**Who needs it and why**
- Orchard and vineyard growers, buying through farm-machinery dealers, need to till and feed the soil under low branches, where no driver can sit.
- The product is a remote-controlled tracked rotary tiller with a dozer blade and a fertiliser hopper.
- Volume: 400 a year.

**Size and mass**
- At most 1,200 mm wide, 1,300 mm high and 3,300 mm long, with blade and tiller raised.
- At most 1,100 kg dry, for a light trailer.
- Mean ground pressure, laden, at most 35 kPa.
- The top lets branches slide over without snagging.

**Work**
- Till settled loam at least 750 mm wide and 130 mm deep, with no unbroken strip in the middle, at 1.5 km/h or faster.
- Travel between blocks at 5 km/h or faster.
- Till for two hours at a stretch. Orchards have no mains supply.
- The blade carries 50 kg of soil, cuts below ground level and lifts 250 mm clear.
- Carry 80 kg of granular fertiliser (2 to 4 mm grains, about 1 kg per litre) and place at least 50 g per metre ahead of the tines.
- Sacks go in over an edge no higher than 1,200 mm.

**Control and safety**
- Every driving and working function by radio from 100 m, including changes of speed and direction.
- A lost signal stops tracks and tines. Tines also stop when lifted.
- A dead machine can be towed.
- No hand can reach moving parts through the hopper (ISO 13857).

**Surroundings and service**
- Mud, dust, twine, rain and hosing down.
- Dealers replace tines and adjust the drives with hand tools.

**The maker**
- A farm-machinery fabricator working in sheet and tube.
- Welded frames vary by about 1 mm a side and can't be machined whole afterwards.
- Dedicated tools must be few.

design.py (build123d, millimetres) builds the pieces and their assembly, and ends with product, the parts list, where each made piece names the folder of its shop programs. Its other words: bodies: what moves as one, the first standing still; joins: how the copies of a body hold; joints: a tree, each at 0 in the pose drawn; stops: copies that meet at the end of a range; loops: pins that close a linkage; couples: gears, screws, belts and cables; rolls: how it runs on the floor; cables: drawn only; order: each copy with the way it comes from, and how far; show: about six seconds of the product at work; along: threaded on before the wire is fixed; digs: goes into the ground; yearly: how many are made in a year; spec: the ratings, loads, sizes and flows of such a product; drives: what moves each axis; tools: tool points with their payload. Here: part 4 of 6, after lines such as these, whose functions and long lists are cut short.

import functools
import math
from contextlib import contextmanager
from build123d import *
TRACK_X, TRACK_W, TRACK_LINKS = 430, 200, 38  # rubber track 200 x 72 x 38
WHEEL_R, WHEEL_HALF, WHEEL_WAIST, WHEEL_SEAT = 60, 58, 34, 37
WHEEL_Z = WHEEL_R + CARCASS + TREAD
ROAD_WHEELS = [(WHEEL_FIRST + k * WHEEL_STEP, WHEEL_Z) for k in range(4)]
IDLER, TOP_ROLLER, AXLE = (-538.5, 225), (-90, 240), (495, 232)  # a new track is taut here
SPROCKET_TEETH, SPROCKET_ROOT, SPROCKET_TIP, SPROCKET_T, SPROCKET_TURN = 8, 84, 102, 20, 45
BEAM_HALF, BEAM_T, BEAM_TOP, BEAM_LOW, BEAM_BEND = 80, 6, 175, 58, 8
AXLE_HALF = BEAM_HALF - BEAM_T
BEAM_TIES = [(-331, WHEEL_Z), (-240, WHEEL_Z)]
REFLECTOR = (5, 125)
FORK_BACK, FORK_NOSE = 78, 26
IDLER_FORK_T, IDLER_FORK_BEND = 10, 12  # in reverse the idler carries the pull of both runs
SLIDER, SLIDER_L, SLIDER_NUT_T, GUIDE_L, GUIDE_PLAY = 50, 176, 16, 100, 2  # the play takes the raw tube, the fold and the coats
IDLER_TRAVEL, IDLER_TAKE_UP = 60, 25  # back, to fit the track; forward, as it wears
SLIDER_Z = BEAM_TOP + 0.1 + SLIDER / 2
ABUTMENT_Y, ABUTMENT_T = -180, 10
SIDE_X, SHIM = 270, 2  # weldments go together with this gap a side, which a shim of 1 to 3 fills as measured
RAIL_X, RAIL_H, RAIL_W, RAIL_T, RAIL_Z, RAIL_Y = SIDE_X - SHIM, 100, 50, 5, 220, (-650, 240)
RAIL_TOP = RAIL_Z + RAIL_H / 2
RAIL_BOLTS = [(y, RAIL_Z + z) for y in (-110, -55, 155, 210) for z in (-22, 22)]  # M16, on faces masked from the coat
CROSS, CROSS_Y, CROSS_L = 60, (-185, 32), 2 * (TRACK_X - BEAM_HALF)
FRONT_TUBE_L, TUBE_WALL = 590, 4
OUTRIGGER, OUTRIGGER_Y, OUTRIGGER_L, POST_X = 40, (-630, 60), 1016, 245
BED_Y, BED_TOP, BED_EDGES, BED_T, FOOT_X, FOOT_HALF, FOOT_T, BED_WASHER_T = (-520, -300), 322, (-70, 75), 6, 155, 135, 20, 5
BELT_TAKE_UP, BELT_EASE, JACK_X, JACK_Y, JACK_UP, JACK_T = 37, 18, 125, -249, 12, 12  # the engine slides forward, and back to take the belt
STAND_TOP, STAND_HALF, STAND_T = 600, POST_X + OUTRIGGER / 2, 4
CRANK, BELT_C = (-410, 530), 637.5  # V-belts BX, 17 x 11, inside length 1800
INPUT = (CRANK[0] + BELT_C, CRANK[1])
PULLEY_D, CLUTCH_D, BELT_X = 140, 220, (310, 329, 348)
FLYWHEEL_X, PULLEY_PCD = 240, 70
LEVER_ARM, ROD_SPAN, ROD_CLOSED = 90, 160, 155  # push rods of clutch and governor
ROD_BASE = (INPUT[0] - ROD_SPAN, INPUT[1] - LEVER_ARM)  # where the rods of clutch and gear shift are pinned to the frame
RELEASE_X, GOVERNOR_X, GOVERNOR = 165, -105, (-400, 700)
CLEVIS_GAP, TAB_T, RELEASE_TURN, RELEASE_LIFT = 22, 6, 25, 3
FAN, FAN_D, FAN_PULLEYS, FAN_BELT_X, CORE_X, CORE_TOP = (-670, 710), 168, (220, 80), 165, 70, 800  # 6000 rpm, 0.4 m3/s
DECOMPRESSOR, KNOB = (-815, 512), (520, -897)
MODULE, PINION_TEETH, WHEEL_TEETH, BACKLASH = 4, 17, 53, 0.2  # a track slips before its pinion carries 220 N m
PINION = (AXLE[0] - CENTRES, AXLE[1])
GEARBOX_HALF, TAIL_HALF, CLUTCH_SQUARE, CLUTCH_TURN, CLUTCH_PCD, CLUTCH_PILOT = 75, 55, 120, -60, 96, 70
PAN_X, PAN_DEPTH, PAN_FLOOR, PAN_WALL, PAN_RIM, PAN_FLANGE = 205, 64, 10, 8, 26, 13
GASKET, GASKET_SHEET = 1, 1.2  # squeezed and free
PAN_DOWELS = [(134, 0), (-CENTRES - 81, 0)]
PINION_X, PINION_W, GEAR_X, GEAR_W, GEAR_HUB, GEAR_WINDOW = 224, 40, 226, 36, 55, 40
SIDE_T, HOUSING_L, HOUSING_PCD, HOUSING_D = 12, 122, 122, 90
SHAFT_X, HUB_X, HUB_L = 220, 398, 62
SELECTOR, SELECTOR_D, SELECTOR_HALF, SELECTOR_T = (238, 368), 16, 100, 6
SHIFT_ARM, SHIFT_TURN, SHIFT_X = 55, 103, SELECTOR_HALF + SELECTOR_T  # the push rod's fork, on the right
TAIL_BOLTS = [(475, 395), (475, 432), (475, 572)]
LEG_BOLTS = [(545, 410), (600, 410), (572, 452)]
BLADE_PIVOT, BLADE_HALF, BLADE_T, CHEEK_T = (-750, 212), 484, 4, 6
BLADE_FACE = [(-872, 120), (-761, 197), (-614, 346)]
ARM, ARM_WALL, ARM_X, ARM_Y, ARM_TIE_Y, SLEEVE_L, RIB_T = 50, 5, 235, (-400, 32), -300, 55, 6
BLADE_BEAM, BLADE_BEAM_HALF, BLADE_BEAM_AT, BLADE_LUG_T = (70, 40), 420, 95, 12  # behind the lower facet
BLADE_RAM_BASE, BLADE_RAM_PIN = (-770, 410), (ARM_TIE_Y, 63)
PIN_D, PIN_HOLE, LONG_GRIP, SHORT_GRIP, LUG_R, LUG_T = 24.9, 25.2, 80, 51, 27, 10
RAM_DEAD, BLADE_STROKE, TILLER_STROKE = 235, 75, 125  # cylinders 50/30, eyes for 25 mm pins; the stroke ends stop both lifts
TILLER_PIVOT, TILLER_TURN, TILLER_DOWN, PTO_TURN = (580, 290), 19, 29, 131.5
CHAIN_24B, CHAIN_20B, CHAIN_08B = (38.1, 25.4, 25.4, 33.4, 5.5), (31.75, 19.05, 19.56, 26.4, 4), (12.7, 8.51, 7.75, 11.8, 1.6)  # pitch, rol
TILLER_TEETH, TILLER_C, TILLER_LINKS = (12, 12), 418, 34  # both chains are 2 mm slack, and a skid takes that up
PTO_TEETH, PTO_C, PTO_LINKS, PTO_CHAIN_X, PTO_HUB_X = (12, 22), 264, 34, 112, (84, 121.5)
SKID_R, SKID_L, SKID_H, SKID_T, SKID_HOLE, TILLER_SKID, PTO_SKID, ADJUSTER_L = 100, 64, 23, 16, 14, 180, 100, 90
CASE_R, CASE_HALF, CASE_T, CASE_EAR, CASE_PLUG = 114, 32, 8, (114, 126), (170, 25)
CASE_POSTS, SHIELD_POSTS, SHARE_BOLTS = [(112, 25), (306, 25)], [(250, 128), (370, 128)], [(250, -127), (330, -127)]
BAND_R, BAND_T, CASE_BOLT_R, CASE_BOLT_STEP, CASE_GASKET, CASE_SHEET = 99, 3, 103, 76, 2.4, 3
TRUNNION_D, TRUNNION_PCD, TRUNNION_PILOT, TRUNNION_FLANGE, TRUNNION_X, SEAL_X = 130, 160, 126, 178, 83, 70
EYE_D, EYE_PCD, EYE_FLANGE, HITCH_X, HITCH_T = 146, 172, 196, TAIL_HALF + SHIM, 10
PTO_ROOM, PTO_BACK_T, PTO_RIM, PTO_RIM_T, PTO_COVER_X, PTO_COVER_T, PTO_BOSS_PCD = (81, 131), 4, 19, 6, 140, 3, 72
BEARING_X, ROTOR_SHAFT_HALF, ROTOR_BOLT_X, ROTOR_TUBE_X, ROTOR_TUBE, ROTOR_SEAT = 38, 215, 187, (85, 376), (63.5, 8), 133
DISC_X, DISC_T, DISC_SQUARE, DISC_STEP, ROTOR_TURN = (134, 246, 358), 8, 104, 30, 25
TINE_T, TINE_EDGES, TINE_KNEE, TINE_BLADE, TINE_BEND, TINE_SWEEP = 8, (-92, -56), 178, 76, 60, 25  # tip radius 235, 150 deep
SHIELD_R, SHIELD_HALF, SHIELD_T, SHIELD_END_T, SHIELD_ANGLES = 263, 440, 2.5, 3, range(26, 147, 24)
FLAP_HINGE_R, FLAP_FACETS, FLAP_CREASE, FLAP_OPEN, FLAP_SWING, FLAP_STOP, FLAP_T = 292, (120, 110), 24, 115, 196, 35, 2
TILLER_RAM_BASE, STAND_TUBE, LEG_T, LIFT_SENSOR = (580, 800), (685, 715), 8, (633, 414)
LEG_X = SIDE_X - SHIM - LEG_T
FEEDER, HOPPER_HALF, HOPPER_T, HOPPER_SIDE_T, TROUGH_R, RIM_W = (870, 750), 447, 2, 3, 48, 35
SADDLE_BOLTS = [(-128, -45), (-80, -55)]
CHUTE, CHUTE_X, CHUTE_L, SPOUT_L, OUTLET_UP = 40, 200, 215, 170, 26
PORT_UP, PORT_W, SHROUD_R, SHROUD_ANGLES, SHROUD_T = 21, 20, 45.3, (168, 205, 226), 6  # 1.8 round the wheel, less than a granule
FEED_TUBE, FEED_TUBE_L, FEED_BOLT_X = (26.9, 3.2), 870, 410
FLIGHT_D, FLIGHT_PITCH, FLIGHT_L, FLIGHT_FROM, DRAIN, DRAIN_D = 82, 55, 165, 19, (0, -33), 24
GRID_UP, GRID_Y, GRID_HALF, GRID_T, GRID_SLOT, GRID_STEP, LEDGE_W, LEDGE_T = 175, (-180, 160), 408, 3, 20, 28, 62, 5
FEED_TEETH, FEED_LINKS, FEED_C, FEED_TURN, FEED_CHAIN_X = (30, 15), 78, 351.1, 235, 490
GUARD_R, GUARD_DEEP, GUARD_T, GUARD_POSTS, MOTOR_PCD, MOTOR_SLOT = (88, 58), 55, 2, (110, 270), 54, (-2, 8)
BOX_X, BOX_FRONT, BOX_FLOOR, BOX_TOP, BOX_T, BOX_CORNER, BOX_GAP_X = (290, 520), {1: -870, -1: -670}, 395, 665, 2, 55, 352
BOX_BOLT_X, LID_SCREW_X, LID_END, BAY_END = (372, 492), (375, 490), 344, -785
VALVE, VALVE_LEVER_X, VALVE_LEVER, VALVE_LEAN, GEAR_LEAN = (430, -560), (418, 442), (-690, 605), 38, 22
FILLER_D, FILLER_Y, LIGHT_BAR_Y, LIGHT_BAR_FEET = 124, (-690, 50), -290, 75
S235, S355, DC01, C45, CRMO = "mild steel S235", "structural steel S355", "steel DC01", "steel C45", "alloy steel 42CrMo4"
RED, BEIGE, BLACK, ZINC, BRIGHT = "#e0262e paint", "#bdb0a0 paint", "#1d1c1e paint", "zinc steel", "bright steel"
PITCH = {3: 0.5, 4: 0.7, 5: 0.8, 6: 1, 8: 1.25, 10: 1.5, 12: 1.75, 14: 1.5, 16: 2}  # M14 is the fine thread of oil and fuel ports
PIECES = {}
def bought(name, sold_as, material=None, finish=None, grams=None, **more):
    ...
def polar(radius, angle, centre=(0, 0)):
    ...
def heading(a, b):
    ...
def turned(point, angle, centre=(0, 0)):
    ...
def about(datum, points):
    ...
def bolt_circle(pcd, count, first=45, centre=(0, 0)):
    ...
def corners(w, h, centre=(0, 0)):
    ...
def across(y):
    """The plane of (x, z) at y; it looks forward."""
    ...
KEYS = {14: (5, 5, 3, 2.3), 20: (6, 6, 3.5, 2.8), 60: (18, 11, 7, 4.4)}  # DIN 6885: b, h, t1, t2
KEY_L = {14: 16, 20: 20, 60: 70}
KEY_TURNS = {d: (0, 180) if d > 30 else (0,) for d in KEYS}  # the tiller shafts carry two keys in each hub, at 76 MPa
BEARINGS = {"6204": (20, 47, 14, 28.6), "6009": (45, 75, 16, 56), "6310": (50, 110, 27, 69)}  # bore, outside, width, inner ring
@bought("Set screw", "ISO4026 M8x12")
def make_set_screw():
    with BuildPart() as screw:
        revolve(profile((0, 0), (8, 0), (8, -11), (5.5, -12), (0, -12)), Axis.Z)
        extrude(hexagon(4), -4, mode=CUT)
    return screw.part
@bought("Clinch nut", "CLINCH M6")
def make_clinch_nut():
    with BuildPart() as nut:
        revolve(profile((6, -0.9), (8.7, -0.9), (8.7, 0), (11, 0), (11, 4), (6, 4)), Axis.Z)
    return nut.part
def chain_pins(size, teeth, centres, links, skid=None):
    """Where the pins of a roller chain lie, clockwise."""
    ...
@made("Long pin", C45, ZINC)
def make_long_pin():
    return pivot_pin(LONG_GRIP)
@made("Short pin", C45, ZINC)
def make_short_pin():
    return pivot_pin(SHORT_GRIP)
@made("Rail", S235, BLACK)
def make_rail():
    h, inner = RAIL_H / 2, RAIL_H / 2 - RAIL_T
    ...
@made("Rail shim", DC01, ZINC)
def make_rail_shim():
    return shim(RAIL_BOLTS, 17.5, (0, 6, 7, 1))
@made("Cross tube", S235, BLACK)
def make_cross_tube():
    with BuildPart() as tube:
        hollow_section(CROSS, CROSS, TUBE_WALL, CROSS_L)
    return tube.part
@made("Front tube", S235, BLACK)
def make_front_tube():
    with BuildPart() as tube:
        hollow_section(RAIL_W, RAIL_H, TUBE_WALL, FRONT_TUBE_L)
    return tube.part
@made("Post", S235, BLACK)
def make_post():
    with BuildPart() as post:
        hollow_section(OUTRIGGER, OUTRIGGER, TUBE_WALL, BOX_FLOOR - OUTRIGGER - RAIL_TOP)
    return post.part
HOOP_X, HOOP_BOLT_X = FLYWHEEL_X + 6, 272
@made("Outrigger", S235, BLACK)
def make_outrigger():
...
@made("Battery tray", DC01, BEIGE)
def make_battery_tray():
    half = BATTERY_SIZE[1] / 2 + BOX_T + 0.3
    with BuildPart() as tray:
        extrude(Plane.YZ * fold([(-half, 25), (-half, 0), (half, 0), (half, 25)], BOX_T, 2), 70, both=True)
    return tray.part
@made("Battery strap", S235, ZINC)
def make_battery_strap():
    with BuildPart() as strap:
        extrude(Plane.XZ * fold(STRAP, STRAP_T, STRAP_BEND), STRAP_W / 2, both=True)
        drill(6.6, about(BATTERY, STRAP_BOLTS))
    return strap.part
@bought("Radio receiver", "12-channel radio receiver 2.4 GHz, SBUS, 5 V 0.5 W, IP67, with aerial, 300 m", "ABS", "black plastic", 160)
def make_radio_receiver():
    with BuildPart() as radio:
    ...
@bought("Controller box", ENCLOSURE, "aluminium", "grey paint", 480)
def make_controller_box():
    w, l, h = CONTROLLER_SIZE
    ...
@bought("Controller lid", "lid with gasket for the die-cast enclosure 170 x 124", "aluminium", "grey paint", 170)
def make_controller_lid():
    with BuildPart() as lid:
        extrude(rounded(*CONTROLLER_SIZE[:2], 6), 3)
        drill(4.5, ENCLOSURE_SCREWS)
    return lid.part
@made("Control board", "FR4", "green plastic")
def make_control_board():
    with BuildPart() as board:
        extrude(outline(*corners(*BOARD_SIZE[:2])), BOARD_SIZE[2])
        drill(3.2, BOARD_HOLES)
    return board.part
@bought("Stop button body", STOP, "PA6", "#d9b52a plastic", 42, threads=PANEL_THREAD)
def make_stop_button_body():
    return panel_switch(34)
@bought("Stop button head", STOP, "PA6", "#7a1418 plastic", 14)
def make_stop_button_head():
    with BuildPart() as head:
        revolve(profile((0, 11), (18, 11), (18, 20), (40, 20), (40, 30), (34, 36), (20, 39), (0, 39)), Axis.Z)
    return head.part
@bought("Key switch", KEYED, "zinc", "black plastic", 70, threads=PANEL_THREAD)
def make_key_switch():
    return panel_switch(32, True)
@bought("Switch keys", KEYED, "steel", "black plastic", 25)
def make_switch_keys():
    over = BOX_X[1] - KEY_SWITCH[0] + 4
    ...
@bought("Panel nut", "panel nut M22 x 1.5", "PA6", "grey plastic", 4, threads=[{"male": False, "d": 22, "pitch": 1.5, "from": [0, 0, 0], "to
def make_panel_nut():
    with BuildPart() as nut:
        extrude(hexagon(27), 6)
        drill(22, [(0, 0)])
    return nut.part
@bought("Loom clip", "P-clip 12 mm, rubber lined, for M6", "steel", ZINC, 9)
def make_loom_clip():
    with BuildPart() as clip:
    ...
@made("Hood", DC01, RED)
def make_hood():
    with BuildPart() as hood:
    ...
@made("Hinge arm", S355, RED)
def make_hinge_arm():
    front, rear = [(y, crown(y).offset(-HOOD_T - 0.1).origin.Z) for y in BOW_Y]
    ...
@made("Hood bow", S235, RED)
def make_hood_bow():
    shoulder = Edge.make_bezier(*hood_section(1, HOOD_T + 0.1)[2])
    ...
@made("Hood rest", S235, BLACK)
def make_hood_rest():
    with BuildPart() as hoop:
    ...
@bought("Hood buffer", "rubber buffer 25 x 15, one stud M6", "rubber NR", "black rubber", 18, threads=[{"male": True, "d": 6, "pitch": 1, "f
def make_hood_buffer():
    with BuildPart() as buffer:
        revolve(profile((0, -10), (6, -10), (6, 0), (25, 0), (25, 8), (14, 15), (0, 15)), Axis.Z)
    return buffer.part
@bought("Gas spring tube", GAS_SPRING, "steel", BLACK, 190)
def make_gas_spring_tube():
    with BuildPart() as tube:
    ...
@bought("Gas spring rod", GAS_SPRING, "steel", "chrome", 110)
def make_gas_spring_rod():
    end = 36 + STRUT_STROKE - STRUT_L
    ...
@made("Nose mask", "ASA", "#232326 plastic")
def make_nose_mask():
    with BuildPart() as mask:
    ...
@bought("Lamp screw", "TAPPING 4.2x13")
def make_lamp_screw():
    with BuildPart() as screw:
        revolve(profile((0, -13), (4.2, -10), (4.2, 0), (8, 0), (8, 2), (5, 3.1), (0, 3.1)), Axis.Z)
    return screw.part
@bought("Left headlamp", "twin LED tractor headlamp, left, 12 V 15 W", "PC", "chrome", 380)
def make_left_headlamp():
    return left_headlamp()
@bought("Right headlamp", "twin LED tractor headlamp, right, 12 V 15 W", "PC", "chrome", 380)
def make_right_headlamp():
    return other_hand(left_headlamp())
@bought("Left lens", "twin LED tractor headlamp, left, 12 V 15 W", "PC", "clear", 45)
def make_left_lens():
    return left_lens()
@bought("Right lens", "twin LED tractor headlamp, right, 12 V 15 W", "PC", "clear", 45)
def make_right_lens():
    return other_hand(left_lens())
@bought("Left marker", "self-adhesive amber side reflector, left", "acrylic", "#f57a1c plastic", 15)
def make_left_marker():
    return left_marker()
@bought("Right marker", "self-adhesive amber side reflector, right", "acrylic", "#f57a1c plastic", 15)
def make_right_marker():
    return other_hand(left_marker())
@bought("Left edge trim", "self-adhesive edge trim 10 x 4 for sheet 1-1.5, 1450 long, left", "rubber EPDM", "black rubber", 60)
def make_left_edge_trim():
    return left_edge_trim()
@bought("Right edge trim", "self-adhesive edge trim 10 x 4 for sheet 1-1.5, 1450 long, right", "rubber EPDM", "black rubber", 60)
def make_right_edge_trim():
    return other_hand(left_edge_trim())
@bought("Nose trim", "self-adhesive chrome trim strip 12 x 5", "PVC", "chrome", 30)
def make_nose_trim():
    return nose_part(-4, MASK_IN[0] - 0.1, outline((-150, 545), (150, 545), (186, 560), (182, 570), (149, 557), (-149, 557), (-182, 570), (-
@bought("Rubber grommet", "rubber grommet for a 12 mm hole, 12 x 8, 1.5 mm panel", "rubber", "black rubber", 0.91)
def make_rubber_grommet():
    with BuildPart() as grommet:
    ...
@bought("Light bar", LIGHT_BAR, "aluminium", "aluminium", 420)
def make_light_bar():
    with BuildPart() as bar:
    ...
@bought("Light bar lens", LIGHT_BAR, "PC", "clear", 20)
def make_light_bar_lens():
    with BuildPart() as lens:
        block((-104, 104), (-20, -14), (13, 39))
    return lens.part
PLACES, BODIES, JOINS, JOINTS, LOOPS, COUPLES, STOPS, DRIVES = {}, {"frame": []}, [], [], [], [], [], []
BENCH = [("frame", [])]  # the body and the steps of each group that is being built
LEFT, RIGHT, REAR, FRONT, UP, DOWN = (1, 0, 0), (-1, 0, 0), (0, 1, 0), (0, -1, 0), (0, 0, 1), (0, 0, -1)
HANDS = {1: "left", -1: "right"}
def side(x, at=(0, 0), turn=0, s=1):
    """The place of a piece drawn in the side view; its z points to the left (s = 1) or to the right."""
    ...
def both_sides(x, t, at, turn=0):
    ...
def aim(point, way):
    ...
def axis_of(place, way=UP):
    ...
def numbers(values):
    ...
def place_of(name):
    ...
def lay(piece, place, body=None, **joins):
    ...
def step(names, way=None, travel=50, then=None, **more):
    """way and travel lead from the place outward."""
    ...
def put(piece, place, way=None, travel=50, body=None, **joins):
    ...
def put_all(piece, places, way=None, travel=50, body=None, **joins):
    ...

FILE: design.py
@contextmanager
def group(name, way, travel, body=None, then=None):
    BENCH.append((body or BENCH[-1][0], []))
    yield
    steps = BENCH.pop()[1]
    BENCH[-1][1].append({"group": name, "steps": steps})
    step(["@" + name], way, travel, then)


def standard(name, *sold_as, **more):
    bought(name, *sold_as, **more)
    return name

def tap(name, d, places, grip, depth):
    """Lists the tapped holes of a bought unit under the screws that go into it."""
    threads = PIECES[name.rsplit("-", 1)[0]].setdefault("threads", [])
    for place in places:
        ends = [numbers((place_of(name).inverse() * place * Pos(0, 0, -z)).position) for z in (grip, grip + depth)]
        if all(math.dist(ends[0], known["from"]) > 1 for known in threads):
            threads.append({"male": False, "d": d, "pitch": PITCH[d], "from": ends[0], "to": ends[1]})


def nuts(d, places, body=None, then=None):
    return step([lay(standard(f"Lock nut M{d}", f"ISO7040 M{d}"), place, body) for place in places], axis_of(places[0]), (1.7 if then else 2) * d, then)


def adjusting_screw(d, length, place, seat, then=None):
    """A screw that pushes with its tip; its nut locks it against a face so far under its head."""
    with group(f"adjusting screw {len(PLACES.get(f'Nut M{d}', [])) + 1}, M{d}", axis_of(place), length - seat + 2, then=then):
        put(standard(f"Bolt M{d}x{length}", f"ISO4017 M{d}x{length}"), place)
        put(standard(f"Nut M{d}", f"ISO4032 M{d}"), place * Pos(0, 0, -seat), axis_of(place, DOWN), length)


def bolts(d, length, places, nut=None, into=None, body=None, button=False, travel=0, then=None):
    """A pattern of bolts: nut is the grip under their lock nuts, into the unit, grip and depth of tapped holes."""
    lock = "" if nut else ", thread lock"  # it also seals the holes that open into oil
    kind = standard(f"Screw M{d}x{length}{lock}", f"ISO7380 M{d}x{length}") if button else standard(f"Bolt M{d}x{length}{lock}", f"ISO4017 M{d}x{length}")
    names = step([lay(kind, place, body) for place in places], axis_of(places[0]), travel or length + 2, then)
    if nut:
        nuts(d, [place * Pos(0, 0, -nut) * Rot(180, 0, 0) for place in places], body, then)
    if into:
        tap(into[0], d, places, *into[1:])
    return names


def shoulder_screw(d, length, place, into=None, body=None, then=None):
    m, grams = {6: (5, 4 + length // 5), 10: (8, 21)}[d]
    kind = standard(f"Shoulder screw {d}x{length}, thread lock", f"shoulder screw ISO 7379 {d} x {length}, M{m}", "alloy steel", "blackened steel", grams,
                    threads=[{"male": True, "d": m, "pitch": PITCH[m], "from": [0, 0, 0], "to": [0, 0, -1.6 * m]}])
    if into:
        tap(into, m, [place], 0, 10 if d < 10 else 13)
    return step([lay(kind, place, body)], axis_of(place), length + 2 * m, then)[0]


def bearing(number, place, way, travel, shaft=(None, []), housing=(None, [])):
    """shaft and housing: the body of each ring and what it is pressed on."""
    bore, d, width, _ = BEARINGS[number]
    names = []
    for ring_name, (body, seat), share in (("inner", shaft, 0.35), ("outer", housing, 0.65)):
        sold_as = (f"BEARING {number}",) if bore < 30 else (f"sealed ball bearing {number}-2RS, {bore} x {d} x {width}", "bearing steel", "steel", round(share * {45: 245, 50: 1080}[bore]))
        names.append(lay(standard(f"Bearing {number} {ring_name} ring", *sold_as), place, body, press=seat))
    return step(names, way, travel)


def seal(bore, d, width, place, seat, travel, body=None):
    kind = standard(f"Seal {bore}x{d}x{width}", f"radial shaft seal DIN 3760 {bore} x {d} x {width}, NBR", "rubber NBR", "black rubber", round(d * width / 22))
    return put(kind, place, axis_of(place), travel, body, press=seat)


def circlip(d, place, shaft, body=None):
    kind = standard(f"Circlip {d}", f"external circlip DIN 471 {d}", "spring steel", "blackened steel", round(d * d / 270, 1), flexible=True)
    return put(kind, place, axis_of(place), 8, body, snap=shaft)


def key(d, shaft, z, body=None):
    b, h, deep, _ = KEYS[d]
    kind = standard(f"Key {b}x{h}x{KEY_L[d]}", f"parallel key DIN 6885 A {b} x {h} x {KEY_L[d]}", C45, BRIGHT, round(b * h * KEY_L[d] / 135))
    for turn in KEY_TURNS[d]:
        place = place_of(shaft) * Rot(0, 0, turn) * Pos(d / 2 - deep, 0, z)
        put(kind, place, axis_of(place, LEFT), 10, body)


def set_screw(hub, bore, z, body=None):
    place = place_of(hub) * aim((0, bore / 2 + 12, z), REAR)
    return put("Set screw", place, axis_of(place), 20, body)


def pin(kind, at, x=0, s=1, body=None, then=None):
    grip = LONG_GRIP if kind == "Long pin" else SHORT_GRIP
    place = side(x + s * grip / 2, at, 0, -s)
    name, = step([lay(kind, place, body)], (s, 0, 0), grip + (50 if then else 10), then)
    circlip(25, place * Pos(0, 0, grip + 0.45), name, body)


def hinge(name, on, x, at, axis=LEFT, **more):
    JOINTS.append({"name": name, "type": "hinge", "on": on, "moves": name, "at": numbers((x, *at)), "axis": list(axis), **more})
    return name


def slide(name, on, x, at, slope, stroke, **more):
    JOINTS.append({"name": name, "type": "slide", "on": on, "moves": name, "at": numbers((x, *at)), "axis": numbers((0, *polar(1, slope))), "range": numbers(stroke), **more})
    return name


def swing(pivot, base, eye, length, hand):
    """The turn about +x that brings an eye to this distance from the base; hand is the side of the base on which it ends."""
    a, b = math.dist(pivot, base), math.dist(pivot, eye)
    now = (heading(pivot, eye) - heading(pivot, base) + 180) % 360 - 180
    return math.trunc(100 * (hand * math.degrees(math.acos((a * a + b * b - length ** 2) / (2 * a * b))) - now)) / 100


def cylinder(name, pieces, x, base, eye, closed, stroke, pushes, way, travel, then=None, s=1):
    """A ram, actuator or gas spring between a pin of the frame and a pin of the body that it pushes."""
    slope, out = heading(base, eye), math.dist(base, eye) - closed
    joint = next(joint for joint in JOINTS if joint["name"] == pushes)
    pivot, (low, high) = joint["at"][1:], joint["range"]
    eyes = [turned(*about(pivot, [eye]), joint["axis"][0] * (low + (high - low) * k / 10), pivot) for k in range(11)]
    leans = [(heading(base, at) - slope + 180) % 360 - 180 for at in eyes]
    barrel = hinge(name, "frame", x, base, range=[math.floor(min(leans) - 0.1), math.ceil(max(leans) + 0.1)])
    piston = slide(name + " rod", barrel, x, eye, slope, (-out, stroke - out))
    LOOPS.append({"between": [piston, pushes], "at": numbers((x, *eye)), "axis": list(LEFT)})
    return step([lay(pieces[0], side(x, base, slope, s), barrel), lay(pieces[1], side(x, eye, slope, s), piston)], way, travel, then)


def couple(follows, drive, *between, **more):
    COUPLES.append({"follows": follows, "drive": drive, "between": list(between), **more})


def driven(joint, by, rated, peak, speed, **more):
    DRIVES.append({"joint": joint, "by": list(by), "rated": rated, "peak": peak, "speed": speed, **more})


def weld_frame():
    rails = put_all("Rail", [Plane((s * RAIL_X, RAIL_Y[0], RAIL_Z), (0, 0, -s), REAR).location for s in HANDS])
    cross = put_all("Cross tube", [side(-CROSS_L / 2, (y, RAIL_TOP - RAIL_H - CROSS / 2)) for y in CROSS_Y], DOWN, weld=rails)
    front = put("Front tube", side(-FRONT_TUBE_L / 2, (RAIL_Y[0] - RAIL_W / 2, RAIL_Z)), FRONT, weld=rails)
    outriggers = []
    for y in OUTRIGGER_Y:
        posts = put_all("Post", [Pos(s * POST_X, y, RAIL_TOP) for s in HANDS], UP)
        JOINS.extend([*pair, "weld"] for pair in zip(posts, rails))
        outriggers.append(put("Outrigger", side(0, (y, BOX_FLOOR - OUTRIGGER / 2)), UP, weld=posts))
    beds = put_all("Engine bed", [Pos(0, y, RAIL_TOP) for y in BED_Y], UP, weld=rails)
    put_all("Jack lug", [Plane((s * JACK_X, JACK_Y + JACK_T, BED_TOP + JACK_UP), LEFT, FRONT).location for s in HANDS], UP, weld=beds[1])
    put_all("Push rod tab", [side(fork + x, ROD_BASE) for fork in (RELEASE_X, -SHIFT_X - CLEVIS_GAP) for x in (-TAB_T, CLEVIS_GAP)], UP, weld=outriggers[1])
    posts = put_all("Tank post", [Pos(s * POST_X, OUTRIGGER_Y[1], BOX_FLOOR) for s in HANDS], UP, weld=outriggers[1])
    put("Tank stand", Pos(0, FILLER_Y[1], STAND_TOP), UP, weld=posts)
    put_all("Blade lug", [p for x in (-LONG_GRIP / 2, LONG_GRIP / 2 - BLADE_LUG_T) for p in both_sides(ARM_X + x, BLADE_LUG_T, BLADE_PIVOT)], FRONT, weld=front)
    put_all("Ram bracket", both_sides(SHORT_GRIP / 2 - LUG_T, LUG_T, BLADE_RAM_BASE), FRONT, 70, weld=[front, outriggers[0]])
    for s in HANDS:
        x = s * TRACK_X
        beam = put("Track beam", Pos(x, 0, WHEEL_Z), (s, 0, 0), weld=cross)
        put("Slider guide", Pos(x, IDLER[0] + FORK_BACK + IDLER_TRAVEL, BEAM_TOP), UP, weld=beam)
        put("Abutment", Plane((x, ABUTMENT_Y + ABUTMENT_T, SLIDER_Z), LEFT, FRONT).location, UP, weld=beam)
        put("Roller fork", Pos(x, *TOP_ROLLER), UP, weld=beam)
    for tube, y, xs in zip(outriggers, OUTRIGGER_Y, ((*BOX_BOLT_X, HOOP_BOLT_X), BOX_BOLT_X)):
        put_all("Rivet nut", [Pos(s * x, y, BOX_FLOOR) for x in xs for s in HANDS], UP, 20, crimp=tube)


def fit_wheel(name, on, x, at, way, cheek=BEAM_T):
    centre, width = side(x, at), BEARINGS["6204"][2]
    with group(name, way, 130, on):
        wheel = put("Track wheel", centre, body=hinge(name, on, x, at))
        put("Wheel axle", centre, LEFT, 140)
        for s in HANDS:
            bearing("6204", side(x + s * WHEEL_SEAT, at, 0, s), (s, 0, 0), 45, (on, []), (name, wheel))
            outside = side(x + s * (WHEEL_SEAT + width), at, 0, s)
            seal(28, 47, 7, outside, wheel, 30, name)
            put("Seal sleeve", outside, (s, 0, 0), 30)
    for s in HANDS:
        bolts(12, 25, [side(x + s * (AXLE_HALF + cheek), at, 0, s)], body=on)
    return name, wheel


def fit_track_unit(s):
    x, hand, n = s * TRACK_X, HANDS[s], 1 + (s < 0)
    turns, lock, back = 360 / PITCH[16], f"{hand} jam nut", IDLER[0] + FORK_BACK
    seat = (back + SLIDER_L + SLIDER_NUT_T, SLIDER_Z)
    backed_off = (ABUTMENT_Y - SCREW_HEAD - JAM_NUT_T - seat[0]) * turns
    tension = hinge(f"{hand} tension screw", "frame", x, (ABUTMENT_Y, SLIDER_Z), FRONT, range=[0, IDLER_TRAVEL * turns], after={lock: backed_off})
    screw = put("Tension screw", Plane((x, ABUTMENT_Y, SLIDER_Z), LEFT, FRONT).location, FRONT, 240, tension)
    nuts(10, [aim((x, ABUTMENT_Y + SCREW_NECK, SLIDER_Z), REAR)], tension)
    hinge(lock, tension, x, seat, REAR, type="screw", pitch=PITCH[16], range=[0, backed_off])
    jam_nut = put("Jam nut", Plane((x, *seat), LEFT, REAR).location, FRONT, 140, lock)
    carrier = slide(f"{hand} idler slide", "frame", x, IDLER, 0, (0, IDLER_TRAVEL))  # a new track's cords stop it at 0; screw and slider reach IDLER_TAKE_UP further, for a worn one
    with group(carrier, FRONT, 220, carrier):
        fork = put("Idler fork", Pos(x, *IDLER))
        slider = put("Slider", Plane((x, back, SLIDER_Z), LEFT, REAR).location, REAR, weld=fork)
        nut = put("Slider nut", Plane((x, back + SLIDER_L, SLIDER_Z), LEFT, REAR).location, REAR, weld=slider)
    couple(carrier, tension, nut, screw, ratio=1 / turns)
    STOPS.extend([{"joint": tension, "at": IDLER_TRAVEL * turns, "between": [fork, f"Slider guide-{n}"]},
                  {"joint": lock, "at": 0, "between": [jam_nut, nut]}, {"joint": lock, "at": backed_off, "between": [jam_nut, screw]}])
    put_all("Beam tie", [side(x, at) for at in BEAM_TIES], DOWN, 60)
    for u in HANDS:
        bolts(8, 20, [side(x + u * BEAM_HALF, at, 0, u) for at in BEAM_TIES])
    put("Reflector", side(x + s * BEAM_HALF, REFLECTOR, 0, s), (s, 0, 0), glue=f"Track beam-{n}")
    return [*[fit_wheel(f"{hand} road wheel {k + 1}", "frame", x, at, DOWN) for k, at in enumerate(ROAD_WHEELS)],
            fit_wheel(f"{hand} top roller", "frame", x, TOP_ROLLER, UP), fit_wheel(f"{hand} idler", carrier, x, IDLER, FRONT, IDLER_FORK_T)]


def fit_final_drive(s, gearbox):
    hand, out, inward = HANDS[s], (s, 0, 0), (-s, 0, 0)
    at = lambda x, centre=AXLE, way=1: side(s * x, centre, 0, s * way)
    fast, slow = hinge(f"{hand} pinion", "frame", s * PINION_X, PINION), hinge(f"{hand} sprocket", "frame", s * TRACK_X, AXLE)
    clutch = [f"Steering clutch {part}-{1 + (s < 0)}" for part in ("housing", "output")]
    bolts(10, 30, [at(GEARBOX_HALF + 12, turned(p, CLUTCH_TURN, PINION)) for p in corners(CLUTCH_SQUARE, CLUTCH_SQUARE)], into=(gearbox, 12, 22))
    case = put("Final drive case", at(PAN_X), out, 80)
    bolts(8, 20, [at(PAN_X + PAN_FLOOR - SPOT_FACE, p) for p in bolt_circle(CLUTCH_PCD, 4, 45, PINION)], into=(clutch[0], PAN_FLOOR - SPOT_FACE, 16))
    pinion = put("Pinion", at(PINION_X, PINION), out, 60, fast)
    circlip(30, at(PINION_X + PINION_W + 0.15, PINION), clutch[1], fast)
    put_all("Dowel", [at(SIDE_X - 12, turned(p, 0, AXLE)) for p in PAN_DOWELS], out, press=case)
    put("Final drive gasket", at(SIDE_X - (GASKET + GASKET_SHEET) / 2), out)
    with group(f"{hand} axle", out, 80):
        housing, outer = put("Axle housing", at(SIDE_X)), SIDE_X + HOUSING_L - 26
        first, _ = bearing("6009", at(outer), out, 40, (slow, []), (None, housing))
        shaft = put("Half shaft", at(SHAFT_X), out, 190, slow, press=first)
        seal(55, 75, 9, at(outer + 17), housing, 90)
        bearing("6009", at(SIDE_X), inward, 80, (slow, shaft), (None, housing))
        put("Side plate", both_sides(SIDE_X, SIDE_T, AXLE)[s < 0], inward, 80)
        bolts(12, 30, [at(SIDE_X + SIDE_T + 14, p) for p in bolt_circle(HOUSING_PCD, 4, 45, AXLE)])
        put_all("Oil plug", [at(SIDE_X + SIDE_T, turned(p, 0, AXLE)) for p in OIL_PLUGS], out, 20)
        gear = put("Final gear", at(GEAR_X), inward, 60, slow)
        circlip(40, at(GEAR_X - 0.15, way=-1), shaft, slow)
        with group(slow, out, 80, slow):
            hub = put("Sprocket hub", at(HUB_X))
            put("Track sprocket", at(TRACK_X - SPROCKET_T / 2), out, weld=hub)
        put("End washer", at(HUB_X + HUB_L), out, body=slow)
        bolts(12, 25, [at(HUB_X + HUB_L + 6)], body=slow)
    bolts(8, 25, [at(SIDE_X + SIDE_T, turned(p, 0, AXLE)) for p in PAN_HOLES])
    couple(fast, "centre shaft", clutch[1], "Gearbox centre shaft-1", ratio=1, unit=True)  # as with the steering clutch closed; opened, this side stands braked
    couple(slow, fast, gear, pinion, ratio=-PINION_TEETH / WHEEL_TEETH)


def fit_gearbox():
    """The bought unit with its shafts, its selector and its four clutches."""
    parts = {None: lay("Gearbox case", side(0, PINION))}
    for name, piece, x, at, turn in (("gearbox input", "Gearbox input shaft", 0, INPUT, 0), ("power take-off", "Gearbox PTO shaft", -PTO_CHAIN_X, PTO, PTO_PHASES[0]),
                                     ("layshaft", "Gearbox layshaft", 0, LAYSHAFT, 0), ("countershaft", "Gearbox countershaft", 0, COUNTERSHAFT, 0), ("centre shaft", "Gearbox centre shaft", 0, PINION, 0)):
        parts[name] = lay(piece, side(0, at, turn), hinge(name, "frame", x, at))
    parts["clutch pulley"] = lay("Clutch pulley", side(PULLEY_X, INPUT), hinge("clutch pulley", "frame", BELT_X[1], INPUT))
    parts["clutch release"] = lay("Clutch release lever", side(RELEASE_X, INPUT, -90), hinge("clutch release", "frame", RELEASE_X, INPUT, range=[0, RELEASE_TURN]))
    parts["gear shift"] = lay("Gearbox selector shaft", side(0, SELECTOR, SHIFT_TURN), hinge("gear shift", "frame", 0, SELECTOR, range=[-2 * GEAR_LEAN, 0]))
    for name, on in (("release sleeve", "frame"), ("pressure plate", "clutch pulley")):
        parts[name] = lay(f"Clutch {name}", side(0, INPUT), hinge(name, on, THRUST_X, INPUT, type="slide", range=[0, RELEASE_LIFT]))
    pistons = [("take-off clutch", PTO_PISTON_X, PTO, -1, parts[None])]
    for s, hand in HANDS.items():
        parts[hand] = lay("Steering clutch housing", side(s * GEARBOX_HALF, PINION, CLUTCH_TURN, s))
        parts[f"{hand} pinion"] = lay("Steering clutch output", side(s * GEARBOX_HALF, PINION, 0, s), f"{hand} pinion")
        pistons.append((f"{hand} steering", s * (GEARBOX_HALF + PISTON_SEAT), PINION, s, parts[hand]))
    for name, x, at, s, housing in pistons:
        parts[name] = lay("Clutch piston", side(x, at, 0, s), hinge(name, "frame", x, at, (s, 0, 0), type="slide", range=[0, PISTON_STROKE]))
        driven(name, (housing, parts[name]), 7400, 8000, 20)  # at 11 and 12 bar
    step(list(parts.values()))
    # The shafts are coupled as with their clutches closed
    gears = [(follows, drive, -small / large) for follows, drive, (small, large) in (("layshaft", "gearbox input", FIRST_PAIR), ("power take-off", "layshaft", PTO_PAIR),
                                                                                    ("countershaft", "layshaft", SECOND_PAIR), ("centre shaft", "countershaft", THIRD_PAIR))]
    for follows, drive, ratio in (("gearbox input", "clutch pulley", 1), *gears, ("release sleeve", "clutch release", RELEASE_LIFT / RELEASE_TURN), ("pressure plate", "release sleeve", 1)):
        couple(follows, drive, parts[follows], parts[drive], ratio=ratio, unit=True)
    return parts[None]


def fit_transaxle():
    with group("transaxle", REAR, 520):
        gearbox = fit_gearbox()
        for s in HANDS:
            fit_final_drive(s, gearbox)
    put_all("Rail shim", both_sides(RAIL_X, SHIM, RAIL_BOLTS[0]), FRONT, 380)
    for s in HANDS:
        bolts(16, 20, [side(s * (RAIL_X - RAIL_T), p, 0, -s) for p in RAIL_BOLTS], travel=90)
    with group("hitch", REAR, 220):
        tube = put("Stand tube", side(-LEG_X, STAND_TUBE))
        put_all("Hitch plate", both_sides(HITCH_X, HITCH_T, TILLER_PIVOT), FRONT, weld=tube)
        put_all("Stand lug", both_sides(SHORT_GRIP / 2 - LUG_T, LUG_T, TILLER_RAM_BASE), UP, 60, weld=tube)
        for s, place in zip(HANDS, both_sides(LEG_X, LEG_T, STAND_TUBE)):
            put("Stand leg", place, (s, 0, 0), weld=tube)
    put_all("Tail shim", both_sides(TAIL_HALF, SHIM, TAIL_BOLTS[0]), REAR, 220)
    put_all("Leg shim", both_sides(LEG_X + LEG_T, SHIM, LEG_BOLTS[0]), REAR, 130)
    for s in HANDS:
        bolts(12, 30, [side(s * (HITCH_X + HITCH_T), p, 0, s) for p in TAIL_BOLTS], into=(gearbox, HITCH_T + SHIM, 24))
        bolts(12, 25, [side(s * LEG_X, p, 0, -s) for p in LEG_BOLTS])


def fit_push_rod(joint, x, pivot, lever, anchor=None):
    """The governor's light rod lies against an anchor on the engine; the clutch's is held in a fork at each end."""
    s, eye = math.copysign(1, x), (pivot[0], pivot[1] - LEVER_ARM)
    base, middle, way = (eye[0] - ROD_SPAN, eye[1]), 10.1 if anchor else CLEVIS_GAP / 2, ((s, 0, 0), 12) if anchor else ((0, 5, -7), 42, (0, 0, -300))
    actuator = cylinder(f"{joint} actuator", ("Actuator housing", "Actuator rod"), x + s * middle, base, eye, ROD_CLOSED, 50, joint, *way)
    if anchor:
        shoulder_screw(6, 20, side(x, base, 0, s), anchor)
    else:
        shoulder_screw(6, 35, side(x + CLEVIS_GAP + TAB_T + 0.5, base, 0, -s))
        nuts(5, [side(x + CLEVIS_GAP + TAB_T + 0.5, base)])
    shoulder_screw(6, 20 if anchor else 30, side(x, eye, 0, s), lever, joint)
    driven(joint, actuator, 39, 45, 19, brake=True)


def fit_shift_rod():
    """The radio changes gear by this rod, and the hand lever follows. With the clevis pin pulled, the lever shifts alone."""
    eye, outside = polar(SHIFT_ARM, SHIFT_TURN, SELECTOR), -SHIFT_X - CLEVIS_GAP
    actuator = cylinder("gear shift actuator", ("Actuator housing", "Actuator rod"), outside + CLEVIS_GAP / 2, ROD_BASE, eye, ROD_CLOSED, 50, "gear shift", UP, 40, (0, -300, 0))
    shoulder_screw(6, 35, side(outside - TAB_T - 0.5, ROD_BASE))
    nuts(5, [side(outside - TAB_T - 0.5, ROD_BASE, 0, -1)])
    seat = side(outside - SELECTOR_T, eye, 90, -1)
    clevis_pin = put("Clevis pin", seat, RIGHT, body="gear shift")
    put("R-clip", seat * Pos(0, 0, -CLEVIS_PIN_HOLE), UP, 25, "gear shift", snap=clevis_pin)
    driven("gear shift", actuator, 25, 25, 31, brake=True)  # at the shortest lever


def fit_engine():
    with group("engine", UP, 500):
        at = side(0, CRANK)
        hinge("crank", "frame", 0, CRANK), hinge("throttle", "frame", GOVERNOR_X, GOVERNOR, range=[0, 28])
        hinge("decompressor", "frame", 70, DECOMPRESSOR, range=[0, 40], holds_by=["Engine block-1", "Decompressor shaft-1"])  # the engine's spring returns it to 0
        engine, flywheel, fan, lever, *_ = step([lay("Engine block", at), lay("Engine flywheel", at, "crank"), lay("Engine fan", side(0, FAN), hinge("fan", "frame", FAN_BELT_X, FAN)),
                                                 lay("Governor lever", side(GOVERNOR_X, GOVERNOR, -90, -1), "throttle"), lay("Decompressor shaft", side(0, DECOMPRESSOR), "decompressor"),
                                                 *[lay(f"Engine {part}", at) for part in ("radiator", "silencer", "air cleaner", "starter")]])
        couple("fan", "crank", fan, flywheel, belt=step([lay("Fan belt", side(FAN_BELT_X, CRANK))], in_place="wound")[0])
        with group("air scoop", UP, 200):
            scoop = put("Air scoop", Pos(0, CRANK[0], CORE_TOP))
            for y, way in ((SCOOP_Y[0], FRONT), (SCOOP_Y[1] + SCOOP_T, REAR)):
                put("Scoop cheek", place_of(scoop) * across(y).location, way, weld=scoop)
        bolts(6, 8, [place_of(scoop) * Pos(*p, SCOOP_T) for p in SCOOP_BOLTS], into=("Engine radiator-1", SCOOP_T, 9))
        put("Gear pump", side(-120, CRANK, 0, -1), RIGHT)
        bolts(8, 20, [side(-130, p, 0, -1) for p in bolt_circle(100, 2, 0, CRANK)], into=(engine, 10, 16))
        pulley = put("Engine pulley", side(FLYWHEEL_X, CRANK), LEFT, body="crank")
        bolts(12, 30, [side(FLYWHEEL_X + 14, p) for p in bolt_circle(PULLEY_PCD, 3, 45, CRANK)], into=(flywheel, 14, 22), body="crank")
        fit_push_rod("throttle", GOVERNOR_X, GOVERNOR, lever, engine)
        feet = [Pos(s * FOOT_X, y, BED_TOP) for y in BED_Y for s in HANDS]
        for foot in feet:
            step([lay(standard("Bolt M12x50", "ISO4017 M12x50"), foot * Pos(0, 0, FOOT_T))], UP, 52, (0, -110, 0) if foot.position.Y < CRANK[0] else (0, 150, 300))
    put_all("Bed washer", [foot * Pos(0, 0, -BED_T - BED_WASHER_T) for foot in feet], DOWN)
    nuts(12, [foot * aim((0, 0, -BED_T - BED_WASHER_T), DOWN) for foot in feet])
    for s in HANDS:
        head = CRANK[0] + FOOT_HALF + ADJUSTER_L
        adjusting_screw(12, ADJUSTER_L, Plane((s * JACK_X, head, BED_TOP + JACK_UP), LEFT, REAR).location, head - JACK_Y - JACK_T)
    put("Decompressor lever", Pos(0, *DECOMPRESSOR), LEFT, 25, "decompressor")
    put("Spring pin", aim((HAND_PIN_X, *DECOMPRESSOR), FRONT), FRONT, 25, "decompressor", press=["Decompressor shaft-1", "Decompressor lever-1"])
    put("Ball knob", side(KNOB[0], (KNOB[1], DECOMPRESSOR[1])), LEFT, body="decompressor")
    belts = step([lay("V-belt", side(x, CRANK)) for x in BELT_X], in_place="wound")  # laid on with the engine slid back in its slots
    couple("clutch pulley", "crank", "Clutch pulley-1", pulley, belt=belts[0])  # all three belts pull
    driven("crank", (engine, flywheel), 95, 105, 13200)


def fit_blade():
    eye, pivot = turned(BLADE_RAM_PIN, 0, BLADE_PIVOT), side(0, BLADE_PIVOT)
    ends = [swing(BLADE_PIVOT, BLADE_RAM_BASE, eye, RAM_DEAD + k * BLADE_STROKE, 1) for k in (1, 2)]
    with group("blade", FRONT, 120, hinge("blade lift", "frame", 0, BLADE_PIVOT, range=ends, holds_by=["Blade ram barrel-1", "Blade ram rod-1"])):
        tie = put("Arm tie", side(ARM / 2 - ARM_X, (eye[0], BLADE_PIVOT[1])))
        put_all("Arm lug", both_sides(SHORT_GRIP / 2 - LUG_T, LUG_T, eye), UP, weld=tie)
        ribs, struts = [], []
        for s in HANDS:
            arm = put("Push arm", Plane((s * ARM_X, *BLADE_PIVOT), UP, REAR).location, (s, 0, 0), weld=tie)
            knee = Plane((s * ARM_X, *turned(ARM_KNEE, 0, BLADE_PIVOT)), (0, *polar(1, BLADE_STRUT_SLOPE - 90)), (0, *polar(1, BLADE_STRUT_SLOPE)))
            struts.append(put("Blade strut", knee.location, FRONT, weld=arm))
            sleeve = put("Arm sleeve", side(s * ARM_X, BLADE_PIVOT), (s, 0, 0), 70, weld=arm)
            for u in HANDS:
                put("Arm bush", side(s * ARM_X + u * 2, BLADE_PIVOT, 0, u), (u, 0, 0), press=sleeve)
            ribs += put_all("Blade rib", [Pos(s * ARM_X, 0, 0) * p for p in both_sides(ARM / 2, RIB_T, BLADE_PIVOT)], UP, 200, weld=[arm, struts[-1]])
        beam = put("Blade beam", side(-BLADE_BEAM_HALF, turned(behind_blade(BLADE_BEAM_AT, BLADE_BEAM[1] / 2), 0, BLADE_PIVOT), BLADE_SLOPES[0]), FRONT, 90, weld=ribs + struts)
        blade = put("Blade", pivot, UP, weld=[*ribs, beam])
        for s, place in zip(HANDS, both_sides(BLADE_HALF, CHEEK_T, BLADE_PIVOT)):
            put("Blade cheek", place, (s, 0, 0), weld=blade)
        heel = polar(BLADE_T + EDGE_T, BLADE_SLOPES[0] - 90, polar(-EDGE_OUT, BLADE_SLOPES[0], turned(BLADE_FACE[0], 0, BLADE_PIVOT)))
        put("Cutting edge", Pos(0, *heel) * Rot(BLADE_SLOPES[0], 0, 0), DOWN)
        screws = [pivot * seat.location for seat in EDGE_SCREWS]
        put_all("Edge screw", screws, axis_of(screws[0]), 25)
        nuts(6, [place * aim((0, 0, -BLADE_T - EDGE_T), DOWN) for place in screws])
    for s in HANDS:
        pin("Long pin", BLADE_PIVOT, s * ARM_X, s)
    ram = cylinder("blade ram", ("Blade ram barrel", "Blade ram rod"), 0, BLADE_RAM_BASE, eye, RAM_DEAD + BLADE_STROKE, BLADE_STROKE, "blade lift", (0, -1, 2), 80)
    pin("Short pin", BLADE_RAM_BASE)
    pin("Short pin", eye, body="blade lift")
    STOPS.extend({"joint": "blade lift", "at": end, "between": ram} for end in ends)
    driven("blade lift", ram, 1900, 2300, 10, brake=True)  # 100 and 120 bar on the rod's side, at the shortest lever


def sprocket_phases(turn, *chain):
    """The turns at which both sprockets take the rollers of their chain."""
    pins = chain_pins(*chain)
    return turn + heading((0, 0), min(pins)), turn + heading((chain[2], 0), max(pins))


def fit_hopper():
    outer, motor_at = HOPPER_HALF + HOPPER_SIDE_T, polar(FEED_C, FEED_TURN, FEEDER)
    turn, motor_turn = sprocket_phases(FEED_TURN, CHAIN_08B, FEED_TEETH, FEED_C, FEED_LINKS)
    turn += 8 * 360 / FEED_TEETH[0]  # both ends of the cross bolt can be reached
    feeder, motor_shaft = hinge("feeder", "frame", 0, FEEDER), hinge("feeder motor", "frame", FEED_CHAIN_X, motor_at)
    with group("hopper", REAR, 300):
        shell = put("Hopper shell", side(0, FEEDER))
        put_all("Feed lip", [side(s * CHUTE_X, FEEDER) for s in HANDS], UP, weld=shell)
        put_all("Feed cheek", [side(s * CHUTE_X + u * (PORT_W + SHROUD_T) / 2, FEEDER) for s in HANDS for u in HANDS], UP, weld=shell)
        with group("feeder rotor", (0, 1, 3), 80, feeder, (0, 0, 450)):
            tube = put("Feeder tube", side(0, FEEDER, turn))
            for x in (-CHUTE_X, CHUTE_X):
                for piece, start in (("Left flight", -FLIGHT_FROM - FLIGHT_L), ("Cell wheel", 0), ("Right flight", FLIGHT_FROM)):
                    put(piece, side(x + start, FEEDER), LEFT, FEED_TUBE_L, weld=tube)
        put_all("Hopper saddle", both_sides(LEG_X - SHIM - 6, 6, FEEDER), DOWN, weld=shell)
        for s, wall, rim in zip(HANDS, both_sides(HOPPER_HALF, HOPPER_SIDE_T, FEEDER), both_sides(HOPPER_HALF - RIM_W, RIM_W, FEEDER)):
            rim = put("Hopper rim", rim, (s, 0, 0))
            with group(f"{HANDS[s]} hopper side", (s, 0, 0), 90):
                wall = put("Hopper side", wall, weld=[shell, rim])
                put("Feeder boss", side(s * HOPPER_HALF, FEEDER, 0, s), (s, 0, 0), weld=wall)
                put("Grid ledge", Pos(0, FEEDER[0], FEEDER[1] + GRID_UP - LEDGE_T / 2) * Rot(0, 90 - 90 * s, 0), (-s, 0, 0), weld=wall)
            mouth, fall = turned(OUTLET, 0, FEEDER), (0, *polar(1, CHUTE_SLOPE))
            chute = put("Chute", Plane((s * CHUTE_X, *mouth), (0, *polar(1, CHUTE_SLOPE - 90)), fall).location, fall, weld=shell)
            put("Spout", Plane((s * CHUTE_X, *polar(CHUTE_L, CHUTE_SLOPE, mouth)), FRONT, DOWN).location, DOWN, weld=chute)
        back = put("Guard back", side(outer, FEEDER, FEED_TURN), LEFT, weld="Hopper side-1")
        put("Guard rim", side(outer + 4, FEEDER, FEED_TURN), LEFT, weld=back)
        posts = [polar(u, FEED_TURN, FEEDER) for u in GUARD_POSTS]
        put_all("Guard post", [side(outer + 4, p) for p in posts], LEFT, 70, weld=back)
        for n, s in enumerate(HANDS, 1):
            put("Feeder bush", side(s * HOPPER_HALF, FEEDER, 0, s), (s, 0, 0), 70, press=f"Feeder boss-{n}")
        shaft = put("Feeder shaft", side(0, FEEDER, turn), LEFT, 1000, feeder)
        bolts(6, 35, [place_of(shaft) * aim((FEED_TUBE[0] / 2, 0, FEED_BOLT_X), LEFT)], nut=FEED_TUBE[0], body=feeder, then=(-450, 0, 450))
        grid, = step([lay("Hopper grid", Pos(0, FEEDER[0], FEEDER[1] + GRID_UP))], (0, 1, 3), 125, (0, -450, 0))
        bolts(8, 12, [place_of(grid) * Pos(s * x, y, GRID_T) for x, y in GRID_BOLTS for s in HANDS])
        put("Drain plug", side(-outer, turned(DRAIN, 0, FEEDER), 0, -1), RIGHT, 20, snap="Hopper side-2")
        set_screw(put("Shaft collar", side(-FEED_END, FEEDER, 0, -1), RIGHT, body=feeder), 20, 7, feeder)
        motor = step([lay("Feeder motor", side(outer, motor_at, FEED_TURN)), lay("Feeder motor shaft", side(outer, motor_at, motor_turn), motor_shaft)], RIGHT, 60)
        bolts(6, 16, [side(outer + 4, p) for p in bolt_circle(MOTOR_PCD, 3, FEED_TURN, motor_at)], into=(motor[0], 4, 14))
        wheels = []
        for piece, d, on, body, at, angle in (("Motor sprocket", 14, motor[1], motor_shaft, motor_at, motor_turn), ("Feeder sprocket", 20, shaft, feeder, FEEDER, turn)):
            key(d, on, FEED_KEY_X - place_of(on).position.X, body)
            with group(piece.lower(), LEFT, 60, body):
                wheels.append(put(piece, side(FEED_CHAIN_X, at, angle, -1)))
                set_screw(wheels[-1], d, 18)
        chain, = step([lay("Feeder chain", side(FEED_CHAIN_X, FEEDER, FEED_TURN))], in_place="wound")  # closed by its connecting link
        put("Guard face", side(outer + 4 + GUARD_DEEP, FEEDER, FEED_TURN), LEFT)
        bolts(6, 12, [side(outer + 4 + GUARD_DEEP + GUARD_T, p) for p in posts], button=True)
    put_all("Saddle shim", both_sides(LEG_X - SHIM, SHIM, turned(SADDLE_BOLTS[0], 0, FEEDER)), DOWN, 120)
    for s in HANDS:
        bolts(10, 30, [side(s * (LEG_X + LEG_T), turned(p, 0, FEEDER), 0, s) for p in SADDLE_BOLTS], nut=LEG_T + SHIM + 6)
    couple(motor_shaft, feeder, *wheels, belt=chain)
    driven(feeder, motor, 12, 24, 180)


def on_case(u, v=0):
    return turned((u, v), TILLER_TURN, TILLER_PIVOT)


ROTOR = on_case(TILLER_C)

TILLER_PHASES, PTO_PHASES = sprocket_phases(TILLER_TURN, *TILLER_CHAIN), sprocket_phases(PTO_TURN - 180, *PTO_CHAIN)


def fit_rotor_half(s):
    with group(f"{HANDS[s]} rotor", (s, 0, 0), 170, "rotor"):
        tube = put("Rotor tube", side(s * ROTOR_TUBE_X[0], ROTOR, TILLER_PHASES[1], s))
        put("Dust cup", side(s * ROTOR_TUBE_X[0], ROTOR, 0, -s), (-s, 0, 0), weld=put("Dust cap", place_of(tube), (-s, 0, 0), weld=tube))
        discs = [(x, ROTOR_TURN + DISC_STEP * (k + (s < 0) / 2)) for k, x in enumerate(DISC_X)]
        for x, turn in discs:
            put("Rotor disc", side(s * x, ROTOR, turn), (s, 0, 0), 280, weld=tube)
        for x, turn in (discs[1], discs[0], discs[2]):
            for piece, u, first in (("Left tine", 1, 0), ("Right tine", -1, 90)):
                for a in (first, first + 180):
                    place = side(s * x + u * DISC_T / 2, ROTOR, turn - TINE_SWEEP + a, u)
                    put(piece, place, axis_of(place, (-u, 0, 0)), 60)
            for p in corners(DISC_SQUARE, DISC_SQUARE):
                bolts(10, 40, [side(s * (x + DISC_T / 2 + TINE_T), turned(p, turn, ROTOR), 0, s)], nut=DISC_T + 2 * TINE_T, then=numbers((0, *turned(p, turn))) if x == DISC_X[0] else None)
        put("Rotor plug", side(s * ROTOR_TUBE_X[1], ROTOR, 0, s), (s, 0, 0), press=tube)
    bolts(16, 90, [side(s * ROTOR_BOLT_X, ROTOR, TILLER_PHASES[1]) * aim((ROTOR_TUBE[0] / 2, 0, 0), LEFT)], nut=ROTOR_TUBE[0], body="rotor")


def fit_bearing_housing(s, at):
    housing = put("Tiller bearing housing", side(s * CASE_HALF, at, TILLER_TURN, s), (s, 0, 0), 220)
    bolts(8, 18, [side(s * (CASE_HALF + 18), turned(p, TILLER_TURN, at), 0, s) for p in TRUNNION_BOLTS])  # on flange sealant, as are the axle and clutch housings
    return housing, side(s * SEAL_X, at, 0, s)


def fit_chain(piece, place, chain, adjuster, way):
    """A chain with its skid and adjusting screw; the case is open toward way."""
    foot, inward = adjuster
    crown = polar(SKID_R, inward, chain[-1])
    put("Chain skid", place * Location((*crown, 0), inward - 90), way, 45)
    out = ADJUSTER_L + SKID_H - SKID_HOLE - BAND_T - math.dist(foot, crown)
    adjusting_screw(10, ADJUSTER_L, place * band_plane(adjuster, 0).offset(out).location, out - ADJUSTER_BOSS[1], (0, -300, -300))
    return step([lay(piece, place)], in_place="wound")[0]  # closed by its connecting link


def fit_share():
    with group("centre share", LEFT, 80):
        place = side(0, ROTOR, TILLER_TURN + TILLER_DOWN)
        shank = put("Share shank", place)
        put_all("Share sleeve", [place * Pos(p) for p in SHARE_HOLES], LEFT, weld=shank)
        edge = place * Plane((*polar(SHARE_SEAT - SHARE_L, SHARE_RAKE, SHARE_TOE), 0), (0, 0, 1), (*polar(1, SHARE_RAKE + 90), 0)).location
        put("Centre share", edge, axis_of(edge, FRONT), 80, weld=shank)


def fit_shield(lift):
    at = turned(FLAP_HINGE, TILLER_TURN, ROTOR)
    with group("shield", (0, *polar(1, TILLER_TURN + 90)), 300):
        shield = put("Tiller shield", side(0, ROTOR, TILLER_TURN))
        put_all("Shield rib", both_sides(CASE_HALF + CASE_T, 6, ROTOR, TILLER_TURN), DOWN, weld=shield)
        ends = [put("Shield end", place, (s, 0, 0), weld=shield) for s, place in zip(HANDS, both_sides(SHIELD_HALF, SHIELD_END_T, ROTOR, TILLER_TURN))]
    for s in HANDS:
        bolts(10, 30, [side(s * (CASE_HALF + CASE_T + 6), on_case(*p), 0, s) for p in SHIELD_POSTS], then=(s * 300, -300, -300))
    flap, turn = hinge("trailing flap", lift, 0, at, RIGHT, range=[0, FLAP_SWING], holds_by="hand"), TILLER_TURN + FLAP_OPEN
    with group(flap, REAR, 100, flap):
        sheet = put("Trailing flap", side(0, at, turn))
        for s, place in zip(HANDS, both_sides(FLAP_X - FLAP_CHEEK_T, FLAP_CHEEK_T, at, turn)):
            put("Flap cheek", place, (s, 0, 0), weld=sheet)
    for s in HANDS:
        put("Flap washer", side(s * FLAP_X, at, 0, s), REAR, body=flap)
        for p in (at, polar(FLAP_STOP, turn, at)):
            screw = shoulder_screw(10, 10, side(s * FLAP_X, p, 0, s), body=flap)
            nuts(8, [side(s * (FLAP_X - FLAP_CHEEK_T), p, turn, -s)], flap, (0, -250, 250))
    STOPS.extend({"joint": flap, "at": end, "between": [screw, ends[-1]]} for end in (0, FLAP_SWING))


def fit_take_off():
    """The take-off's chain runs in fluid grease, in a case that is bolted to the gearbox and the right pivot eye."""
    at, inside, below = lambda x: side(-x, PTO, PTO_TURN - 180), -TRUNNION_X - PTO_BACK_T, (0, 550, -550)
    with group("take-off case", RIGHT, 39, then=(0, -220, 700)):
        back = put("PTO case back", at(-inside))
        strip = put("PTO case band", at(PTO_COVER_X - GASKET), RIGHT, weld=back)
        put("PTO case flange", at(PTO_COVER_X - GASKET), RIGHT, weld=strip)
        for piece, point in (("Adjuster boss", PTO_ADJUSTER), ("Tank spigot", PTO_FILLER)):
            seat = at(PTO_CHAIN_X) * band_plane(point, 0).location
            put(piece, seat, axis_of(seat), weld=strip)
        put("Oil plug", seat * Pos(0, 0, TANK_PORT_L), axis_of(seat), 20)
    bolts(10, 30, [side(inside, turned(p, 0, TILLER_PIVOT), 0, -1) for p in EYE_BOLTS], travel=85, then=below)
    bolts(10, 20, [side(inside, turned(EYE_TAPPED, 0, TILLER_PIVOT), 0, -1)], travel=60)
    bolts(8, 16, [side(inside, p, 0, -1) for p in bolt_circle(PTO_BOSS_PCD, 4, PTO_TURN, PTO)], into=("Gearbox case-1", PTO_BACK_T, 16), travel=60)
    wheels = []
    for piece, body, centre, turn, into in (("PTO sprocket", "power take-off", PTO, PTO_PHASES[0], ("Gearbox PTO shaft-1", 7, 24)), ("Jackshaft sprocket", "jackshaft", TILLER_PIVOT, TILLER_PHASES[0], None)):
        wheels.append(put(piece, side(-PTO_CHAIN_X, centre, turn), RIGHT, 57, body))
        put("End washer", side(-PTO_HUB_X[1], centre, 0, -1), RIGHT, 30, body)
        bolts(12, 25, [side(-PTO_HUB_X[1] - 6, centre, 0, -1)], into=into, body=body, travel=45)
    couple("jackshaft", "power take-off", *wheels[::-1], belt=fit_chain("PTO chain", at(PTO_CHAIN_X), PTO_CHAIN, PTO_ADJUSTER, RIGHT))
    for piece, x in (("PTO case gasket", (GASKET_SHEET - GASKET) / 2), ("PTO case cover", PTO_COVER_T)):
        step([lay(piece, at(PTO_COVER_X + x))], RIGHT, 30, below)
    bolts(6, 10, [side(-PTO_COVER_X - PTO_COVER_T, turned(p, PTO_TURN - 180, PTO), 0, -1) for p in PTO_BOLTS], then=below)


def fit_tiller():
    ear = on_case(*CASE_EAR)
    ends = [swing(TILLER_PIVOT, TILLER_RAM_BASE, ear, RAM_DEAD + k * TILLER_STROKE, -1) for k in (2, 1)]
    lift = hinge("tiller lift", "frame", 0, TILLER_PIVOT, range=ends, holds_by=["Tiller ram barrel-1", "Tiller ram rod-1"])
    shafts = [(hinge("jackshaft", lift, 0, TILLER_PIVOT), TILLER_PIVOT, "Jackshaft"), (hinge("rotor", lift, 0, ROTOR), ROTOR, "Rotor shaft")]
    at, outside = lambda x, centre=TILLER_PIVOT: side(x, centre, TILLER_TURN), CASE_HALF + CASE_T
    with group("tiller", REAR, 700, lift):
        plate = put("Chain case plate", at(-outside))
        seat = at(0) * band_plane(TILLER_ADJUSTER, 0).location
        put("Adjuster boss", seat, axis_of(seat), weld=put("Chain case band", at(-CASE_HALF), LEFT, weld=plate))
        put("Ram spacer", side(-CASE_HALF, ear), LEFT, weld=plate)
        put_all("Case post", [at(0, on_case(*p)) for p in CASE_POSTS + SHIELD_POSTS], LEFT, 80)
        fit_share()
        wheels, housings = [], [fit_bearing_housing(-1, centre) for _, centre, _ in shafts]
        for (body, centre, piece), turn in zip(shafts, TILLER_PHASES):
            with group(body, LEFT, 290, body):
                shaft = put(piece, side(0, centre, turn))
                key(60, shaft, 0)
                wheels.append(put("Tiller sprocket", side(0, centre, turn), LEFT, 260))
                for s in HANDS:
                    bearing("6310", side(s * BEARING_X, centre, 0, s), (s, 0, 0), 190, (body, shaft), (lift, []))
        chain = fit_chain("Tiller chain", at(0), TILLER_CHAIN, TILLER_ADJUSTER, LEFT)
        put("Chain case gasket", at(CASE_HALF - CASE_SHEET), LEFT, 220)
        with group("case cover", LEFT, 220):
            put("Ram spacer", side(CASE_HALF, ear, 0, -1), RIGHT, weld=put("Chain case plate", at(CASE_HALF)))
        bolts(6, 90, [at(outside, on_case(*p)) for p in CASE_BOLTS], nut=2 * outside)
        for s in HANDS:
            bolts(12, 25, [side(s * outside, on_case(*p), 0, s) for p in SHARE_BOLTS])
            bolts(10, 25, [side(s * outside, on_case(*p), 0, s) for p in CASE_POSTS])
            put("Oil plug", side(s * outside, on_case(*CASE_PLUG), 0, s), (s, 0, 0), 20)  # for the fill of fluid grease
        for housing, place in housings + [fit_bearing_housing(1, centre) for _, centre, _ in shafts]:
            put("Cassette seal", place, axis_of(place), 160, press=housing)
        for s in HANDS:
            fit_rotor_half(s)
        fit_shield(lift)
    for s in HANDS:
        with group(f"{HANDS[s]} pivot eye", (s, 0, 0), 90):
            nipple = place_of(put("Pivot eye", side(s * (HITCH_X + HITCH_T), TILLER_PIVOT, 0, s))) * EYE_NIPPLE.location
            put("Grease nipple", nipple, axis_of(nipple), 15)
    bolts(10, 25, [side(TRUNNION_X, turned(p, 0, TILLER_PIVOT)) for p in EYE_BOLTS], travel=90)
    fit_take_off()
    ram = cylinder("tiller ram", ("Tiller ram barrel", "Tiller ram rod"), 0, TILLER_RAM_BASE, ear, RAM_DEAD + TILLER_STROKE, TILLER_STROKE, lift, (0, -5, -1), 66, (0, -100, 500), -1)
    pin("Short pin", TILLER_RAM_BASE)
    pin("Long pin", ear, body=lift, then=(0, 50, -300))
    put("Sensor nut", side(HITCH_X - SENSOR_NUT_T, LIFT_SENSOR), REAR, 60)
    with group("lift sensor", LEFT, 60):
        put("Lift sensor", side(outside + SENSOR_GAP, LIFT_SENSOR))
        put("Sensor nut", side(HITCH_X + HITCH_T, LIFT_SENSOR), RIGHT, 30)
    couple("rotor", "jackshaft", *wheels[::-1], belt=chain)
    STOPS.extend({"joint": lift, "at": end, "between": ram} for end in ends)
    driven(lift, ram, 1150, 1380, 16, brake=True)  # 100 and 120 bar on the rod's side, at the shortest lever
